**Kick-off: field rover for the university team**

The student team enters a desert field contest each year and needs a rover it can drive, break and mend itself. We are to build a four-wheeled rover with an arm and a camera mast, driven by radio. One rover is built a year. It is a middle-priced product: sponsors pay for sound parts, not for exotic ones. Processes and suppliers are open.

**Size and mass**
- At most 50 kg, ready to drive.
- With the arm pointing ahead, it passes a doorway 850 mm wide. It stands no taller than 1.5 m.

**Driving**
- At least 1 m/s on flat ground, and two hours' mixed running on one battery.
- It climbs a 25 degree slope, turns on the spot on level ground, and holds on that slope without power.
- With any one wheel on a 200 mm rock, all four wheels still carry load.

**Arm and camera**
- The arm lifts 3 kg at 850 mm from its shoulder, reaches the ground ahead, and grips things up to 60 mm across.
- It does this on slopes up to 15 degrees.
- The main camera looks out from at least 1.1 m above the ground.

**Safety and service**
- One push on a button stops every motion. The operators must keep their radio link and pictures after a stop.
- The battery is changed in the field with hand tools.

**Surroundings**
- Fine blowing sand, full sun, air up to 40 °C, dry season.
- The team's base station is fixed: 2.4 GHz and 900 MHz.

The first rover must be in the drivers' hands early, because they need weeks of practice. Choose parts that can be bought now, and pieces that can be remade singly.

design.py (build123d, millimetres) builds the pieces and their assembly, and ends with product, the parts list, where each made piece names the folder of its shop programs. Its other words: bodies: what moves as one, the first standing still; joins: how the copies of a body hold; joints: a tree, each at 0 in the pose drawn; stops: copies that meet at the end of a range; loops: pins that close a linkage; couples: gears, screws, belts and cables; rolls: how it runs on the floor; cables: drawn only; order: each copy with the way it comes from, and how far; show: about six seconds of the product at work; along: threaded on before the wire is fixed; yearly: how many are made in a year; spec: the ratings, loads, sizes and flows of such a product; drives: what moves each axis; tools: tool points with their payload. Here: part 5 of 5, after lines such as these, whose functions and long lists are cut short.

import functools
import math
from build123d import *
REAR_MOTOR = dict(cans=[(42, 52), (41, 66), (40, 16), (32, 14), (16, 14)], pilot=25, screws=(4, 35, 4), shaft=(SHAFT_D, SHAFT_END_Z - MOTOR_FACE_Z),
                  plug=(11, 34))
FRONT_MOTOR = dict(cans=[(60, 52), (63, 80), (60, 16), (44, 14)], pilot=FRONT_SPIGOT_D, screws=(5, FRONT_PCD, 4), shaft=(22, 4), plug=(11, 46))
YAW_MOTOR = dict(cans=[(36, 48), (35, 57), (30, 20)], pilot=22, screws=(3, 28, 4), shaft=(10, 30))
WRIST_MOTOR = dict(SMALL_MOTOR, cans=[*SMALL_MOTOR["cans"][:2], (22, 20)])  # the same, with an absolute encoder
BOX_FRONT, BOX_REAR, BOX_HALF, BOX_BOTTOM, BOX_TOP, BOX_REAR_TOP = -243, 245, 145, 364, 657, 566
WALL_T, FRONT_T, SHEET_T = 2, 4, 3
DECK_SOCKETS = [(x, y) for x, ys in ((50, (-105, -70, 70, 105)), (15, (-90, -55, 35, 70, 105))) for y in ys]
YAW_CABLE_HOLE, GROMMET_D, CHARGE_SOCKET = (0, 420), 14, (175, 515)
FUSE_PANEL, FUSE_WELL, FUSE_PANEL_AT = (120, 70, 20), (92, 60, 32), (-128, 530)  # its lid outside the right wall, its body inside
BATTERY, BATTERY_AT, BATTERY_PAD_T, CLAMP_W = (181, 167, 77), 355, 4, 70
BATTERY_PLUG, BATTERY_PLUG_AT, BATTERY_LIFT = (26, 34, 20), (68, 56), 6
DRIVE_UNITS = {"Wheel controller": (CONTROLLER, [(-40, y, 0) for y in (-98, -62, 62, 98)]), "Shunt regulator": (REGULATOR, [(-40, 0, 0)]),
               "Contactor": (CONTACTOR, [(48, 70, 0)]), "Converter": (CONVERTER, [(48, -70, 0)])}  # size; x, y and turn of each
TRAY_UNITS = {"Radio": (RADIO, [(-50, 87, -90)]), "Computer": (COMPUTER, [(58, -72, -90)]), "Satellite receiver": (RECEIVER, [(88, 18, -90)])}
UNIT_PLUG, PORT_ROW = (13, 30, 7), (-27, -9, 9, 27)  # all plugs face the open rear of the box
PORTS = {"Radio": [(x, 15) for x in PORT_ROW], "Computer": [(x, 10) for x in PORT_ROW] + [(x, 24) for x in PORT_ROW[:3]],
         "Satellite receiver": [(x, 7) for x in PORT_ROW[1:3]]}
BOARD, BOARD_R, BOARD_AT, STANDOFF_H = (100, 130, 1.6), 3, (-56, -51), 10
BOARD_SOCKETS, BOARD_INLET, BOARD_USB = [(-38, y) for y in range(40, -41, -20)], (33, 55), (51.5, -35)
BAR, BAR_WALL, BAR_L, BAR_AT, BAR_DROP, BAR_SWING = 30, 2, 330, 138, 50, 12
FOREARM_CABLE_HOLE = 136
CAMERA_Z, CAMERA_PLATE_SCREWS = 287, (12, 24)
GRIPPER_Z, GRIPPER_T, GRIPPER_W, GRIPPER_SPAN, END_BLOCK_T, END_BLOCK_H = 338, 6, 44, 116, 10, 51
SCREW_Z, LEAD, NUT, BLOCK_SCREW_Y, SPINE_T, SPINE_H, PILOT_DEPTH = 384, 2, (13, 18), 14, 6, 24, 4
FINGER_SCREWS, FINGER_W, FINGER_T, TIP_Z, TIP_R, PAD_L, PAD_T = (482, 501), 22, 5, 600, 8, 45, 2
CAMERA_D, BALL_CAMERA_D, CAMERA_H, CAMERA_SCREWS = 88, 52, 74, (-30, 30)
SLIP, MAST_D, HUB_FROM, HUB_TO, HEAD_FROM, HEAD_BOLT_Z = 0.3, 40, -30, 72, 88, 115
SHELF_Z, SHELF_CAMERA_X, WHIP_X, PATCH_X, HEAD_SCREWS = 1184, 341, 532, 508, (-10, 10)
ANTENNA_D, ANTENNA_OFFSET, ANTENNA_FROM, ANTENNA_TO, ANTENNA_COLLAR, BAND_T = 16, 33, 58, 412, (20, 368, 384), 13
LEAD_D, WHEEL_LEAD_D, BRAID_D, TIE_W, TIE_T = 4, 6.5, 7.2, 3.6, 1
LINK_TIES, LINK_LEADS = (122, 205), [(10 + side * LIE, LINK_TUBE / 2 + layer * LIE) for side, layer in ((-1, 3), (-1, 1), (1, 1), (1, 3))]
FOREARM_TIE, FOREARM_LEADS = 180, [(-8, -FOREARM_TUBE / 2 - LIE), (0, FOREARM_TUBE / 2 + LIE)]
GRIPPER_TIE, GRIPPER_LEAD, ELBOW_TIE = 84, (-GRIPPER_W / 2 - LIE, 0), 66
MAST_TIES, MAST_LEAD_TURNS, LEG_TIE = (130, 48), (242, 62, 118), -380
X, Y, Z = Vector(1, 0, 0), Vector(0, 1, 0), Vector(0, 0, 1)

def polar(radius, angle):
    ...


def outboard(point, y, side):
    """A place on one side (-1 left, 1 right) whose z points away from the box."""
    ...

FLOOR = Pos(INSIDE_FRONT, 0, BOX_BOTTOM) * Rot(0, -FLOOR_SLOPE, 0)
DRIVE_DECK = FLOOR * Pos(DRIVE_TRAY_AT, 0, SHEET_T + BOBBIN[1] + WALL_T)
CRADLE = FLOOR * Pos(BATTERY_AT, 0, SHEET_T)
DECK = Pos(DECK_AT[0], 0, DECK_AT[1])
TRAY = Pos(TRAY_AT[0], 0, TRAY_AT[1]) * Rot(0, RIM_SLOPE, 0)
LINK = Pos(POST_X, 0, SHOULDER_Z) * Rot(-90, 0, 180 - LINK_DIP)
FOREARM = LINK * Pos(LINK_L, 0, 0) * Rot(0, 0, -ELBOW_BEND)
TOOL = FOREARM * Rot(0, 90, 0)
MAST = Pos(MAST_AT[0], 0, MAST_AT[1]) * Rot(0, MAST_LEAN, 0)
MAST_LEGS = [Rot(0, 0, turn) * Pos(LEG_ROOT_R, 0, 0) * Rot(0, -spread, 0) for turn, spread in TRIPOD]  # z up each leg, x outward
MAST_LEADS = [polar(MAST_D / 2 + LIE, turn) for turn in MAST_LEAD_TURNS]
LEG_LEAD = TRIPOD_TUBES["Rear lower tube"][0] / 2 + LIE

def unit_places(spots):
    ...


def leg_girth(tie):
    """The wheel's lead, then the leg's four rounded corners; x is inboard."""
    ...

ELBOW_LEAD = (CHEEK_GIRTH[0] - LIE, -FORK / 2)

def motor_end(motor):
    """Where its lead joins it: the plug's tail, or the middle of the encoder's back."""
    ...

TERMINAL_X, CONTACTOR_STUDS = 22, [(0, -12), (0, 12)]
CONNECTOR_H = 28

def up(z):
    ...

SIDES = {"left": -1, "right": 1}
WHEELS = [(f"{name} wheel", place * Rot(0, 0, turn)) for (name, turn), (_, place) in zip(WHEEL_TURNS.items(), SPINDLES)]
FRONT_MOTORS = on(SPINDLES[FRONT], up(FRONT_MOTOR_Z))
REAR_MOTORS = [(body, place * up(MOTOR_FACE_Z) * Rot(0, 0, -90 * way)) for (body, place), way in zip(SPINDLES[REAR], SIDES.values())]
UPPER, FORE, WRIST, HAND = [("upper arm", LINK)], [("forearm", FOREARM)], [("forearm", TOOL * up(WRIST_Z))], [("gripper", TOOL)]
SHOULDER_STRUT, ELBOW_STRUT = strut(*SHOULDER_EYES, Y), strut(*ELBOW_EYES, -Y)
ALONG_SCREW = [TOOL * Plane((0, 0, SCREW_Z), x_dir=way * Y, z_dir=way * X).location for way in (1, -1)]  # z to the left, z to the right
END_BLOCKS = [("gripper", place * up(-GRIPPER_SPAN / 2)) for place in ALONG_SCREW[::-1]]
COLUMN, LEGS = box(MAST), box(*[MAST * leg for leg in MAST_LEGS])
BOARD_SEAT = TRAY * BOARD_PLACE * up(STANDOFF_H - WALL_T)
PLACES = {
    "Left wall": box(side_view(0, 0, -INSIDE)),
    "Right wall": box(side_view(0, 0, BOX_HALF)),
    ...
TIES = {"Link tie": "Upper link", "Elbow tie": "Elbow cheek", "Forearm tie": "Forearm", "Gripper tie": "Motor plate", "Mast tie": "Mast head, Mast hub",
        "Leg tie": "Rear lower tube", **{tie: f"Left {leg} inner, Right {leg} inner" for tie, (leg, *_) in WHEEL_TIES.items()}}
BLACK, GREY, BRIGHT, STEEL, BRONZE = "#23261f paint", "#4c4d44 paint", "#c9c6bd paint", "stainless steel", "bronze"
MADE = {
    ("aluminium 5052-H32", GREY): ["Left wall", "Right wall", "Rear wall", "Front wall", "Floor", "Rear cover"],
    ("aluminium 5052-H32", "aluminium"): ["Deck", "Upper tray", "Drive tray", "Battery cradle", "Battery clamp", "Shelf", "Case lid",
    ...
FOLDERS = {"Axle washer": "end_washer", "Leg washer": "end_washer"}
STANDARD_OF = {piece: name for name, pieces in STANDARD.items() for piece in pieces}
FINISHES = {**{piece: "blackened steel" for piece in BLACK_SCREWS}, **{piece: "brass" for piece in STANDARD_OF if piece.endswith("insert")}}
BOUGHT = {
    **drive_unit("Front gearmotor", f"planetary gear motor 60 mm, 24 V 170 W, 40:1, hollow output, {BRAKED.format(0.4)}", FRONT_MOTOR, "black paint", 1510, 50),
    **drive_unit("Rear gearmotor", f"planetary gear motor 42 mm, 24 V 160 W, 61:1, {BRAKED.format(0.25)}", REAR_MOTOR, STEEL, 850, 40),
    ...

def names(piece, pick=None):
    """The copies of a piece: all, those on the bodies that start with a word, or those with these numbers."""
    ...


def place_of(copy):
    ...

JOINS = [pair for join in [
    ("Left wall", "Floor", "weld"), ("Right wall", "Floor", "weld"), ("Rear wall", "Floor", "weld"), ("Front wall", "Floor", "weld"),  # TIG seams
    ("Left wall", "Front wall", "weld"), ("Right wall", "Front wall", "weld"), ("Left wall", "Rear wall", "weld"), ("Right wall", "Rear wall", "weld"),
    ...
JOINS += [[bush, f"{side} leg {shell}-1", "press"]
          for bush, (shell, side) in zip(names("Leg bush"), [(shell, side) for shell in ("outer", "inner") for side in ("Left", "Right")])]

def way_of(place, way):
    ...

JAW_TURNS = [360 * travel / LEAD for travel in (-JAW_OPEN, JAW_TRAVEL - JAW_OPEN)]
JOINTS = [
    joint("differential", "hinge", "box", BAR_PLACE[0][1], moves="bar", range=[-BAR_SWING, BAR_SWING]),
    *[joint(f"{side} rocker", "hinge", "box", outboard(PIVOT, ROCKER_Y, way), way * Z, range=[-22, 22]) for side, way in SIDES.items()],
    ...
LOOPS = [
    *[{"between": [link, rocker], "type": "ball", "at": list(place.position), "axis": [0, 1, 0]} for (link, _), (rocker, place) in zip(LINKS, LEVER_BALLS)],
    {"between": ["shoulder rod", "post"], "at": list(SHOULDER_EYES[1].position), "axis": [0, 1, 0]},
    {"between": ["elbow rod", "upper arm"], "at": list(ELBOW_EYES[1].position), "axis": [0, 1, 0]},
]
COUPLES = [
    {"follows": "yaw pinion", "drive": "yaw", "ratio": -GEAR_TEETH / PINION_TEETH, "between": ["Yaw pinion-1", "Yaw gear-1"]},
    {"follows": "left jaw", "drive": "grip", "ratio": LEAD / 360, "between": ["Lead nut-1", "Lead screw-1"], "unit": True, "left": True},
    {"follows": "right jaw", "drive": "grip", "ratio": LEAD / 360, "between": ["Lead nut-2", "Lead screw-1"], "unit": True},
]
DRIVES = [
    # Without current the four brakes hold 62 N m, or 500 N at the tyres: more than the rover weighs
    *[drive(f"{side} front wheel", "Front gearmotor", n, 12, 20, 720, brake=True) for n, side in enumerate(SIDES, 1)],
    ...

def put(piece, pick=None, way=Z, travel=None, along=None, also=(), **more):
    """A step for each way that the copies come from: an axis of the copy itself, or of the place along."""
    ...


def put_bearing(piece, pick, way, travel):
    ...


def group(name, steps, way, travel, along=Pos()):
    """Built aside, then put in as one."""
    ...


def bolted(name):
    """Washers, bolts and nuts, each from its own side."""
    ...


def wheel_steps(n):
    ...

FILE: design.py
def rocker_steps(side, n):
    out, hand, front, rear, outer, inner = Y * SIDES[side], side.capitalize(), 2 * n - 1, 2 * n, [n], [n + 2]
    return group(f"{side} rocker", [
        put(f"{hand} rocker inner"), put("Rocker dowel", side), put(f"{hand} rocker outer", None, out, 20, Pos()),
        group(f"{side} sleeve", [put("Rocker sleeve", side), put("Pivot bush", side, Z, 25), put("Rocker lever", side, out, 55, Pos())], -out, 55),
        put("Sleeve screw", side),
        put("Front spindle", side), put("Front gearmotor", side, -Z, also=["Front gearmotor output"]), put("Front spindle screw", side, Z, 160),
        group(f"{side} drive shaft", [put("Drive shaft", side), put("Socket key", side), put("Wheel key", [front])], out, 220),
        put("Leg pin", side, Z, 45), put("Leg washer", inner), put("Leg pin screw", inner),
        put("Leg stay", side, out, 16, Pos()), put("Leg stay bolt", [n]), put("Leg stay nut", [n]),
        group(f"{side} rear leg", [
            put(f"{hand} leg inner"), put("Leg dowel", side), put(f"{hand} leg outer", None, out, 20, Pos()), put("Leg bush", side),
            put("Rear spindle", side), put("Rear spindle screw", side),
            group(f"{side} rear motor", [put("Rear gearmotor", side, also=["Rear gearmotor output"]), put("Gap pad", side, in_place="wound"),
                                         put("Wheel key", [rear])], -out, 170),
            put("Rear gearmotor screw", side)], out, 55),
        put("Leg washer", outer), put("Leg pin screw", outer), put("Leg stay bolt", [n + 2]), put("Leg stay nut", [n + 2]),
        wheel_steps(front), wheel_steps(rear)], out, 90)


def link_steps(side, n):
    return [*put("Bar spacer", [n], Z, 32), *group(f"{side} link", [
        put("Link stud", side), put("Link lock nut", side, -Z, 20), put("Rod end", side, -X, 16, also=["Rod end ball"])], -Y * SIDES[side], 12),
        *put("Lever spacer", [n], -Z, 16, FLOOR), *put("Lever bolt", [n]), *put("Lever nut", [n]), *put("Bar bolt", [n]), *put("Bar nut", [n])]


def jaw_steps(side, n):
    return group(f"{side} jaw", [put("Jaw", side), put("Lead nut", side, Z, 25), put("Finger", side, -Z), put("Finger screw", side),
                                 put("Finger pad", side, -Z)], Z, 100, ALONG_SCREW[n - 1])


ARM_BASE = [
    put("Post"), put_bearing("Post bearing", [1], -Z, 50), put("Foot block", None, -Z, 55), put_bearing("Post bearing", [2], Z, 140),
    group("gear case", [put("Gear case"), put("Yaw gearmotor", None, -Z, 45, also=["Yaw gearmotor output"]), put("Yaw gearmotor screw", None, Z, 85),
                        put("Yaw key", None, Z, 6),
                        put("Yaw pinion", None, Z, 75), put("Pinion set screw", None, Z, 50)], Z, 140),
    put("Gear key", None, Z, 6), put("Yaw gear", None, Z, 130), put("Gear screw", None, Z, 35), put("Case plug"), put("Blanking screw"),
    put("Case lid", None, Z, 55), put("Lid screw"), put("V-ring", None, Z, 55),
    put("Actuator foot", None, -Z, 32), put("Shoulder block", None, Y, 45), put("Post bolt"), put("Post nut")]
GRIPPER = [
    put("Lead screw"), jaw_steps("left", 1), jaw_steps("right", 2),
    *[group(f"end block {n}", [put("End block", [n]), put_bearing("Screw bearing", [n], Z, 10)], -Z, 35, END_BLOCKS[n - 1][1]) for n in (1, 2)],
    put("Coupling", None, Z, 20), put("Coupling screw", [1])]
FOREARM_STEPS = [
    put("Forearm"), put("Forearm end"), put("Forearm grommet"), put("Forearm sleeve", None, Z, 40),
    group("wrist", [
        put("Wrist housing"), put("Wrist gearmotor", None, -Z, 25, also=["Wrist gearmotor output"]), put("Wrist gearmotor screw", None, Z, 80),
        group("wrist shaft", [put("Wrist shaft"), put("Bearing retainer", None, -Z, 70), put_bearing("Wrist bearing", [2], -Z, 70),
                              put("Wrist spacer", None, -Z, 60),
                              put_bearing("Wrist bearing", [1], -Z, 35), put("Wrist clip", None, -X)], Z, 70, TOOL),
        put("Wrist set screw", None, Z, 20), put("Camera plate"), put("Camera plate screw"), put("Camera", [2], also=["Camera head"]),
        put("Camera screw", "forearm")], Z, 75, TOOL),
    put("Wrist screw"), put("Gripper base"), put("Gripper screw"), put("Guide rail", None, Z, 25), put("Rail screw"), put("Carriage", None, X, 85),
    group("jaws", GRIPPER, Z, 40, TOOL), put("Jaw screw"), put("Right block screw"),
    group("gripper drive", [put("Motor mount"), put("Mount insert"), put("Gripper gearmotor", None, -Z, 70, also=["Gripper gearmotor output"]),
                            put("Gripper gearmotor washer"), put("Gripper gearmotor screw"),
                            put("Motor plate", None, -Z), put("Mount screw")], X, 45, TOOL),
    put("Left block screw"), put("Coupling screw", [2]),
    *[put("Cheek packer", [n], way) + group(f"cheek {n}", [put("Elbow cheek", [n]), put("Elbow lever", [n], -way),
                                                           put("Elbow lever screw", [2 * n - 1, 2 * n])], way, 16, FOREARM)
      for n, way in ((1, Z), (2, -Z))],
    put("Cheek bolt"), put("Cheek nut")]
MAST_STEPS = [
    put("Mast hub"), put("Hub insert"), put("Column", None, -Z, 200), put("Lock handle"),
    group("spider", [put("Spider"), put("Eye bolt"), put("Eye nut", None, Z, 20)], -Z, 22, MAST),
    put("Front upper tube", None, -Z, 115), put("Rear upper tube", None, -Z, 115), put("Hub bolt"), put("Hub nut"), put("Leg clamp", None, -Z, 20),
    put("Front middle tube", None, -Z, 110), put("Rear lower tube", None, -Z, 115), put("Small clamp", None, -Z, 20), put("Front lower tube", None, -Z, 100),
    put("Rear foot tube", None, -Z, 65), bolted("Clamp"), put("Front brace"), put("Rear brace"), put("Brace bolt"), put("Brace nut"),
    put("Front foot", None, -Z, 35, LEGS[0][1]),
    *[group(f"{side} foot", [put(f"{side.capitalize()} foot"), put("Foot insert", [2 * n - 1, 2 * n])], -Z, 35, LEGS[n][1]) for n, side in enumerate(SIDES, 1)],
    put("Antenna band", None, Z, 85),
    group("mast head", [put("Mast head"), put("Head insert"), put("Shelf"), put("Shelf screw"), put("Camera", [1], also=["Camera head"]),
                        put("Camera screw", "box"),
                        put("Whip"), put("Whip nut"), put("Patch antenna")], Z, 70, MAST),
    put("Head bolt"), put("Head nut"), put("Antenna", None, Z, 190), bolted("Band")]
BATTERY_STEPS = [
    {"group": "battery", "steps": [*put("Battery cradle"), *put("Battery", None, Z, 30),
                                   *group("battery clamp", [put("Battery clamp"), put("Battery nut"), put("Battery pad", None, -Z, 90)], Z, 90, FLOOR)]},
    {"put": ["@battery"], "path": [way_of(FLOOR, BATTERY_LIFT * Z), way_of(FLOOR, 250 * X)]}]
ORDER = [step for steps in [
    group("box", [put("Floor"), put("Front wall", None, -Z), put("Left wall"), put("Right wall", None, -Z), put("Rear wall", None, Z, 40)], Z, 10),
    put("Bobbin nut"), put("Cover nut"), put("Fuse block nut"), put("Wall grommet"), put("Axle flange", None, -Z), put("Axle flange screw"),
    put("Rocker axle", None, Z, 380), put("Axle set screw"),
    group("differential", [put("Differential shaft"), group("differential housing", [
        put("Differential housing"), put_bearing("Differential bearing", [1], Z, 12), put_bearing("Differential bearing", [2], -Z, 12)], Z, 40, FLOOR),
        put("Differential clip", None, -X, 45), put("Differential bar", None, -Z, 55), put("Differential washer", None, Z, 22),
        put("Differential nut", None, Z, 20)], -Z, 16, FLOOR),
    put("Differential screw"), put("Bearing cap"),
    *[rocker_steps(side, n) + link_steps(side, n) for n, side in enumerate(SIDES, 1)], put("Axle washer"), put("Axle screw"),
    group("arm base", ARM_BASE, -X, 20), put("Arm screw"),
    group("upper link", [put("Upper link"), put("Arm bush"), put("Link sleeve", None, Z, 45), put("Actuator bracket", None, Y, 35), put("Bracket bolt"),
                         put("Bracket nut")], X, 70, LINK),
    put("Shoulder pin", None, Z, 72), put("Arm pin clip", [1], -X, 45),
    put("Shoulder actuator", None, X, 45, LINK, also=["Shoulder actuator rod"]), put("Clevis pin", [1, 3], Z, 42), put("Clevis clip", [1, 3], -X),
    group("forearm", FOREARM_STEPS, X, 110, LINK), put("Elbow pin", None, Z, 62), put("Arm pin clip", [2], -X),
    put("Elbow actuator", None, Y, 45, also=["Elbow actuator rod"]), put("Clevis pin", [2], Z, 42), put("Lever pin", None, Z, 54),
    put("Clevis clip", [2, 4], -X),
    put("Bobbin"), group("drive tray", [put("Drive tray"), put("Drive tray nut"), *[put(name) for name in DRIVE_UNITS], put("Power unit screw")], Z, 330),
    put("Drive tray screw"),
    put("Breaker", None, -Z, 30), put("Breaker nut", None, Z, 30), put("Stop button"), put("Stop contact", None, -Z), put("Charge socket", None, Z, 18),
    put("Charge socket nut", None, Z, 20), put("Fuse block", None, Z, 36), put("Fuse block screw"),
    group("upper tray", [put("Upper tray"), put("Upper tray nut"), put("Standoff", None, -Z), put("Arm board"), put("Board screw"),
                         put("Board cover", None, Z, 55), put("Board cover screw"), *[put(name) for name in TRAY_UNITS], put("Tray unit screw")], Z, 110),
    group("deck", [put("Deck"), put("Deck nut"), put("Deck connector", None, Z, 18), put("Connector nut")], Z, 60), put("Wall screw"),
    group("mast", MAST_STEPS, Z, 60), put("Front foot washer"), put("Front foot screw"), put("Foot screw"), *[put(tie, in_place="tied") for tie in TIES],
    BATTERY_STEPS, put("Battery screw"), put("Rear cover"), put("Cover screw"),
] for step in steps]


# ---------------------------------------------------------------- cables
def run(body, frame, *points):
    """Points of a cable in a frame: (x, y, z), or (x, y, z, way) where its direction is given."""
    return [(body, (frame * Pos(*p[:3])).position, Vector(way_of(frame, p[3])) if p[3:] else None) for p in points]


def inside(frame, *points):
    return run("box", frame, *points)


def cable(d, finish, *runs):
    """Where no direction is given, it runs on smoothly between its neighbours."""
    points = [point for some in runs for point in some]
    through = []
    for before, (body, here, way), after in zip(points[:1] + points, points, points[1:] + points[-1:]):
        way = way or (here - before[1]).normalized() + (after[1] - here).normalized()
        through.append([body, list(here), list(way.normalized())])
    return {"d": d, "finish": finish, "through": through}


def plug(n):
    """The lead that ends in a deck socket's plug."""
    return inside(DECK, (*DECK_SOCKETS[n], CONNECTOR_H, -Z))


def socket(n):
    """The same socket's solder side, under the deck."""
    return inside(DECK, (*DECK_SOCKETS[n], -14, Z))


def board_socket(n):
    """Up from the arm board, and forward under its cover."""
    x, y = BOARD_SOCKETS[n]
    return inside(BOARD_SEAT, (x, y, BOARD[2], Z), (x + 24, y, 31, X), (BOARD[0] / 2 + 8, y, 31, X))


def port(name, n, way=1):
    """The tail of a plug on the upper tray; the lead leaves it, or with way -1 arrives."""
    (size, spots), (x, z) = TRAY_UNITS[name], PORTS[name][n]
    return inside(TRAY * unit_places(spots)[0], (x, size[1] / 2 - 2 + UNIT_PLUG[1], z, way * Y))


def fuse(x, z, way=-Y):
    """A terminal on the fuse panel's back."""
    return inside(WORLD, (FUSE_PANEL_AT[0] + x, BOX_HALF - FUSE_WELL[2], FUSE_PANEL_AT[1] + z, way))


def terminal(name, n, x, y, way=Z):
    """A terminal on top of a unit of the drive tray."""
    size, spots = DRIVE_UNITS[name]
    return inside(DRIVE_DECK * unit_places(spots)[n], (x, y, size[2], way))


def controller(n, x, y, way=Z):
    return terminal("Wheel controller", n, x, y, way)


def battery_plug(y):
    return inside(CRADLE, (BATTERY_PLUG_AT[0] - BATTERY_PLUG[0] / 2, BATTERY_PLUG_AT[1] + y, WALL_T + BATTERY[2] + BATTERY_PLUG[2] - 6, -X))


def at_motor(copy, motor):
    body, place = copy
    return run(body, place * motor_end(motor), (0, 0, 0, Z))


def tied(tie, n, way):
    """Through a tie on a leg: toward the rear wheel, or with way -1 toward the front."""
    body, place = PLACES[tie][n]
    return run(body, place, (*leg_girth(tie)[0][:2], 0, way * (1 - 2 * n) * Z))


WORLD, ORANGE, PALE, RED, DARK = Pos(), "#d9622b rubber", "#d8c29a rubber", "#a8321e rubber", "black rubber"


def wheel_cables(n, side, s):
    """Plugged at both ends, tied along the legs in a black braided sleeve, and looped from the rocker's crown over the wall to the deck."""
    rocker, front, rear, outer, inner = f"{side} rocker", (1, 2)[n], (0, 3)[n], (0, 3)[n], (1, 2)[n]
    front_leg = [at_motor(FRONT_MOTORS[n], FRONT_MOTOR), run(rocker, WORLD, (-284, s * 56, 150), (-296, s * 140, 212)), tied("Front leg tie", n, 1),
                 run(rocker, WORLD, (-200, s * 179, 321)), tied("Front crown tie", n, 1)]
    rear_leg = [at_motor(REAR_MOTORS[n], REAR_MOTOR), run(rocker, WORLD, (361, s * 210, 205)), tied("Rear leg tie", n, -1),
                run(rocker, WORLD, (338, s * 203, 346), (293, s * 185, 395)), tied("Rocker tail tie", n, -1),
                run(rocker, WORLD, (128, s * 180, 459), (82, s * 180, 477)), tied("Rear crown tie", n, -1)]
    return [
        cable(WHEEL_LEAD_D, PALE, *front_leg, run(rocker, WORLD, (-48, s * 178, 480)),
              inside(WORLD, (38, s * 172, 548), (-10, s * 168, 618), (-112, s * 158, 662), (-134, s * 116, 716), (-120, s * 78, 704)), plug(front)),
        cable(WHEEL_LEAD_D, ORANGE, *rear_leg, run(rocker, WORLD, (10, s * 184, 502)),
              inside(WORLD, (-84, s * 188, 548), (-126, s * 180, 620), (-128, s * 154, 686), (-118, s * 118, 700)), plug(rear)),
        cable(BRAID_D, DARK, *front_leg), cable(BRAID_D, DARK, *rear_leg),
        cable(WHEEL_LEAD_D, DARK, controller(inner, TERMINAL_X, 6 * s), inside(WORLD, (-128, s * 60, 450), (-84, s * 50, 500), (-100, s * 66, 575)),
              socket(front)),
        cable(WHEEL_LEAD_D, DARK, controller(outer, TERMINAL_X, 6 * s), inside(WORLD, (-128, s * 106, 445), (-88, s * 108, 490), (-92, s * 102, 570)),
              socket(rear)),
    ]


def over_the_yaw(n, k):
    """From a deck plug over the front wall, to a loop that hangs on the right of the post."""
    x, y = DECK_SOCKETS[n]
    crossing = [(-215, 10, 700 + 6 * k)] if y < 0 else []
    return [(body, here, -way) for body, here, way in plug(n)] + inside(WORLD, (-172, y + 4, 694 + 3 * k), *crossing, (-262, 62 + 12 * k, 676))


def along_the_link(k):
    """Past the elbow actuator's bracket, and through both ties."""
    y, z = LINK_LEADS[k]
    return run("upper arm", LINK, (70, y - 6, z + 24), *[(x, y, z, X) for x in LINK_TIES])


def down_the_mast(k):
    """Through both ties, and clear of the band between them."""
    x, y = MAST_LEADS[k]
    return inside(MAST, (x, y, MAST_TIES[0], -Z), (1.1 * x, 1.1 * y, HUB_TO + 12, -Z), (x, y, MAST_TIES[1], -Z))


# Rails; but for the battery's, each cable holds both poles:
# - 25.6 V, 100 A: battery > breaker (80 A) > contactor > the fuse panel's switched bus, in 16 mm2; the return runs from its return bus to the battery.
#   The panel's live bus is fed from the breaker, in 16 mm2. The charge socket (29.2 V, 3 A) feeds the battery's own fused charge way.
#   All limits together come to 70 A: wheels 60, arm 7.4, computer and radio 1.3, brakes and coil 1.1.
# - 25.6 V, 3 A fuse, live bus: stop button > the contactor's coil, and on along the controllers' bus lead to the four brakes, each of which returns
#   through its controller's brake output. The button so cuts every drive and sets the brakes, whatever the wheels feed back.
# - 25.6 V, 15 A fuse a wheel: controller > deck socket (16 A) > gearmotor (9 A rated), in 2 x 1.5 mm2, with seven cores for brake, encoder and
#   thermistor. The controller allows 15 A for 10 s, then 9 A, and less as the winding nears 110 C.
# - 25.6 V, 15 A fuse, switched bus: the shunt regulator, which burns what the wheels feed back above 31 V once the contactor is open.
# - 25.6 V, 10 A fuse: arm board, whose five bridges limit yaw to 0.6 A, shoulder and elbow to 2.9 A each, wrist to 0.3 A and gripper to 0.4 A.
#   Each axis has one six-core cable for the motor and its sensor, which takes 5 V from the board (1 A in all). Yaw and wrist have absolute encoders
#   and the elbow a potentiometer; the shoulder homes on its limit switch, and the gripper on its end blocks, by current.
#   Screws and high ratios hold the arm without current. After a stop, USB keeps module and sensors alive, and a diode keeps it off the switched bus.
# - 12 V, 6 A: 5 A fuse, live bus > converter > computer and radio; they stay on when the stop button is pressed.
# - CAN: computer > the four wheel controllers, one after the other. USB, 5 V: computer > arm board, satellite receiver and both cameras.
#   Ethernet: computer > radio. Coax: the three antennas.
CABLES = [
    *[lead for n, (side, way) in enumerate(SIDES.items()) for lead in wheel_cables(n, side, way)],

    # Power
    cable(8, RED, battery_plug(0), inside(WORLD, (70, 54, 497), (-30, 36, 510), (-130, 14, 548), (-188, 44, 528), (-195, 99, 510, Y))),
    cable(8, RED, inside(WORLD, (-188, 99, 478, -Y), (-172, 44, 462), (-118, 24, 478), (-88, 42, 486)), terminal("Contactor", 0, *CONTACTOR_STUDS[0], -Z)),
    cable(8, RED, terminal("Contactor", 0, *CONTACTOR_STUDS[1]), fuse(20, -36, Y)),
    cable(8, DARK, battery_plug(-11), inside(WORLD, (70, 40, 497), (-40, 18, 500), (-112, 38, 500)), fuse(0, -36, Y)),
    cable(8, RED, inside(WORLD, (-203, 99, 492, -Y), (-178, 66, 493)), fuse(-20, -36, Y)),
    cable(3, RED, battery_plug(11), inside(WORLD, (140, 88, 512)), inside(outboard(CHARGE_SOCKET, BOX_HALF, 1), (0, 0, -13, Z))),
    *[cable(5, RED, fuse(x, -16), inside(WORLD, *points), controller(n, -TERMINAL_X, 0, -Z)) for n, x, points in (
        (0, 14, [(-122, 20, 518), (-172, -80, 480)]), (1, 2, [(-136, 30, 514), (-176, -46, 470)]),
        (2, -10, [(-148, 62, 508), (-186, 62, 446)]), (3, -22, [(-160, 82, 506), (-174, 86, 450)]))],
    cable(5, RED, fuse(-20, 4), inside(WORLD, (-154, 40, 524), (-170, 4, 470)), terminal("Shunt regulator", 0, -21, 0, -Z)),
    cable(4, RED, fuse(16, 4), inside(WORLD, (-106, 20, 532), (-98, -56, 484)), terminal("Converter", 0, -21, 0, -Z)),
    cable(5, RED, fuse(0, 28), inside(WORLD, (-130, 20, 572), (-116, -74, 578)), inside(TRAY, (-112, -106, 36)),
          inside(BOARD_SEAT, (*BOARD_INLET, BOARD[2], -Z))),
    cable(4, RED, terminal("Converter", 0, 21, -10), inside(WORLD, (-20, -80, 490), (100, -81, 506)), inside(TRAY, (136, -81, -18, X), (150, -81, -4, Z)),
          port("Computer", 2, -1)),
    cable(4, RED, terminal("Converter", 0, 21, 10), inside(WORLD, (-30, -30, 492), (50, 66, 520)), inside(TRAY, (66, 80, -4)), port("Radio", 2, -1)),

    # The stop loop: fuse, button, coil, and from controller to controller with the CAN bus
    cable(3, RED, fuse(-20, 28), inside(WORLD, (-172, 78, 558), (-200, 101, 560, Y))),
    cable(3, RED, inside(WORLD, (-200, 101, 580, -Y), (-216, 70, 560), (-222, 84, 470), (-170, 124, 436), (-100, 118, 428)),
          inside(DRIVE_DECK, (44, 88, 22, -Y))),
    cable(3, RED, inside(DRIVE_DECK, (31, 77, 22, -X), (6, 86, 38)), controller(3, TERMINAL_X + 3, -4, -Z)),
    *[cable(4, DARK, controller(n, TERMINAL_X + x, -6), inside(DRIVE_DECK, (-18 + x, y, z)), controller(n - 1, TERMINAL_X + x, to, -Z))
      for n, x, y, z, to in ((3, -3, 76, 40, -1), (2, 3, 0, 48, 6), (1, -3, -80, 40, 6))],

    # Data
    cable(4, DARK, controller(0, TERMINAL_X + 3, 2), inside(WORLD, (-112, -84, 470), (-20, -64, 498), (100, -63, 506)),
          inside(TRAY, (136, -63, -18, X), (150, -63, -4, Z)), port("Computer", 1, -1)),
    cable(3, DARK, port("Computer", 5), inside(TRAY, (154, -58, 40), (120, -40, 54), (30, 12, 46), (-24, 28, 18), (-112, 28, 14), (-142, 6, 12)),
          inside(BOARD_SEAT, (BOARD[0] / 2, BOARD_USB[1], 4, -X))),
    cable(3, "#2a5caa rubber", port("Computer", 4), inside(TRAY, (154, -32, 36), (122, 4, 44), (72, 54, 28)), port("Radio", 3, -1)),
    cable(3, DARK, port("Computer", 0), inside(TRAY, (162, -18, 9)), port("Satellite receiver", 1, -1)),

    # Arm board to the yaw gearmotor and to the deck's sockets, and computer to the wrist camera's socket
    cable(4, DARK, board_socket(0), inside(WORLD, (-140, -70, 570), (-196, -20, 462), (BOX_FRONT + 2, *YAW_CABLE_HOLE, -X), (-272, 0, 420)),
          inside(PLACES["Yaw gearmotor"][0][1] * motor_end(YAW_MOTOR), (0, 0, 0, -Z))),
    *[cable(4, DARK, board_socket(k), inside(WORLD, (-118, y, 596)), socket(n)) for k, n, y in ((1, 5, -58), (2, 6, 0), (3, 7, 32), (4, 8, 78))],
    cable(4, DARK, port("Computer", 6), inside(TRAY, (156, -82, 42), (120, -84, 58), (-100, -88, 62)), inside(WORLD, (-126, -90, 606)), socket(4)),

    # Along the arm: shoulder, elbow, wrist, gripper and the wrist's camera. A loop hangs beside the post, under the elbow and under the wrist
    cable(LEAD_D, RED, over_the_yaw(5, 0), inside(WORLD, (-300, 66, 590)), run("post", WORLD, (-372, 45, 505)),
          run("shoulder actuator", SHOULDER_STRUT, (175, 5, 30), (150, 62, 8), (80, 74, 0), (14, 70, 0, -X), (-3, 53, 0, -Y), (14, 36, 0, X))),
    cable(LEAD_D, RED, over_the_yaw(6, 1), inside(WORLD, (-310, 82, 590)), along_the_link(3), run("upper arm", LINK, (250, 36, 56)),
          run("elbow actuator", ELBOW_STRUT, (140, 24, -52), (172, 30, -30), (160, 31, -3), (138, 31, 0, -X))),
    cable(LEAD_D, DARK, over_the_yaw(7, 2), inside(WORLD, (-310, 96, 585)), along_the_link(1), run("upper arm", LINK, (286, -40, 32)),
          run("forearm", FOREARM, (66, -126, 22), (114, -66, 4), (FOREARM_CABLE_HOLE, -16, 0, X + 3 * Y)),
          run("forearm", WRIST[0][1] * motor_end(WRIST_MOTOR), (0, 0, 0, -Z))),
    cable(LEAD_D, ORANGE, over_the_yaw(8, 3), inside(WORLD, (-310, 110, 580)), along_the_link(2),
          run("upper arm", LINK, (236, 44, 26), (240, 92, 20), (244, 106, -4), (270, 46, -34), (330, -42, -38)),
          run("forearm", FOREARM, (ELBOW_TIE, *ELBOW_LEAD, X), (FOREARM_TIE, *FOREARM_LEADS[0], X), (232, -62, -22), (290, -104, -6)),
          run("gripper", TOOL, (-22, -72, 326), (14, -36, 334), (GRIPPER_TIE, GRIPPER_LEAD[0], GRIPPER_Z - SHEET_T / 2, X), (135, -26, 342),
              (176, -26, 356), (190, -10, 376), (168, 0, SCREW_Z, -X))),
    cable(LEAD_D, DARK, over_the_yaw(4, 4), inside(WORLD, (-310, 124, 575)), along_the_link(0), run("upper arm", LINK, (286, -40, 40)),
          run("forearm", FOREARM, (70, -126, 34), (132, -34, 30), (FOREARM_TIE, *FOREARM_LEADS[1], X), (212, 20, 19), (CAMERA_Z - CAMERA_D / 2, 27, 0, X))),

    # Down the mast: camera, antenna, whip and patch
    cable(LEAD_D, DARK, inside(WORLD, (SHELF_CAMERA_X + 37, -24, SHELF_Z + 8, 2 * X - Y), (404, -46, 1180)), down_the_mast(0), inside(MAST, (-6, -36, -60)),
          inside(MAST * MAST_LEGS[1], (0, -15, -150), (-2, -18, -290), (0, -LEG_LEAD, LEG_TIE, -Z), (-14, -12, -420)),
          inside(TRAY, (152, -97, 62), (166, -99, 26)), port("Computer", 3, -1)),
    cable(LEAD_D, PALE, inside(MAST, (ANTENNA_OFFSET, 0, ANTENNA_FROM, -Z), (44, 16, 14), (66, 8, -110)),
          inside(MAST * MAST_LEGS[2], (-16, -18, -250), (8, -24, -296), (20, 2, -338), (0, LEG_LEAD, LEG_TIE, -Z), (-14, 12, -416)),
          inside(TRAY, (84, 118, 40)), port("Radio", 0, -1)),
    cable(3, PALE, inside(WORLD, (WHIP_X, 0, SHELF_Z - 6, -Z), (516, 3, 1162, -X), (480, 14, 1172), (446, 20, 1166)), down_the_mast(1),
          inside(MAST, (6, 44, -20), (10, 58, -70)),
          inside(MAST * MAST_LEGS[2], *[(*polar(11, 90 * k), -125 - 12 * k, Vector(*polar(17, 90 + 90 * k), -12)) for k in range(1, 13)], (12, 18, -300),
                 (-4, 20, -380)),
          inside(TRAY, (80, 100, 44)), port("Radio", 1, -1)),
    cable(3, RED, inside(WORLD, (PATCH_X - 12, 0, SHELF_Z + 6, -X), (462, 28, 1189), (428, 36, 1176)), down_the_mast(2),
          inside(WORLD, (245, 22, 925), (228, 20, 868), (135, 24, 825), (44, 20, 783), (-50, 18, 735), (-66, 4, 670)),
          inside(TRAY, (-70, 30, 62), (60, 36, 52), (140, 38, 34), (156, 30, 16)), port("Satellite receiver", 0, -1)),
]

product = {
    "name": "Four-wheeled rocker rover with arm",
    "yearly": 1,
    "pieces": {
        **{piece: {"folder": FOLDERS.get(piece, piece.lower().replace(" ", "_")), "material": material, "finish": finish}
           for (material, finish), pieces in MADE.items() for piece in pieces},
        **{piece: {"bought": name, "finish": FINISHES.get(piece, STEEL)} for piece, name in STANDARD_OF.items()},
        **BOUGHT},
    "bodies": {body: [copy for piece in PLACES for copy in names(piece) if place_of(copy)[0] == body] for body in ["box"] + [j["moves"] for j in JOINTS]},
    "joins": JOINS,
    "joints": JOINTS,
    "stops": [{"joint": "differential", "at": way * BAR_SWING, "between": ["Differential bar-1", f"{side.capitalize()} wall-1"]}
              for side, way in SIDES.items()],
    "loops": LOOPS,
    "couples": COUPLES,
    "drives": DRIVES,
    "rolls": {"along": [-1, 0, 0], "wheels": [[wheel, f"Tyre-{n}"] for n, (wheel, _) in enumerate(WHEELS, 1)]},
    "tools": [{"on": "Gripper base-1", "at": list((TOOL * up(TIP_Z - PAD_L / 2)).position), "payload_kg": 3}],
    "cables": CABLES,
    "order": ORDER,
    "show": [
        {"move": {"shoulder": 36, "elbow": 12}, "seconds": 1.1},
        {"move": {"roll": 450}, "seconds": 1.2},
        {"move": {"yaw": 35, "wrist roll": -90, "grip": JAW_TURNS[1], "elbow": -18}, "seconds": 1.2},
        {"move": {"shoulder": -2, "elbow": 12, "wrist roll": 0}, "seconds": 1.1},
        {"move": {"grip": 1500}, "seconds": 0.6},
        {"move": {"shoulder": 42, "elbow": 35, "yaw": -20, "wrist roll": -90}, "seconds": 1.3}],
    "spec": {"grams": 36000, "volts": 25.6, "watts": 160, "run_hours": 2},
}
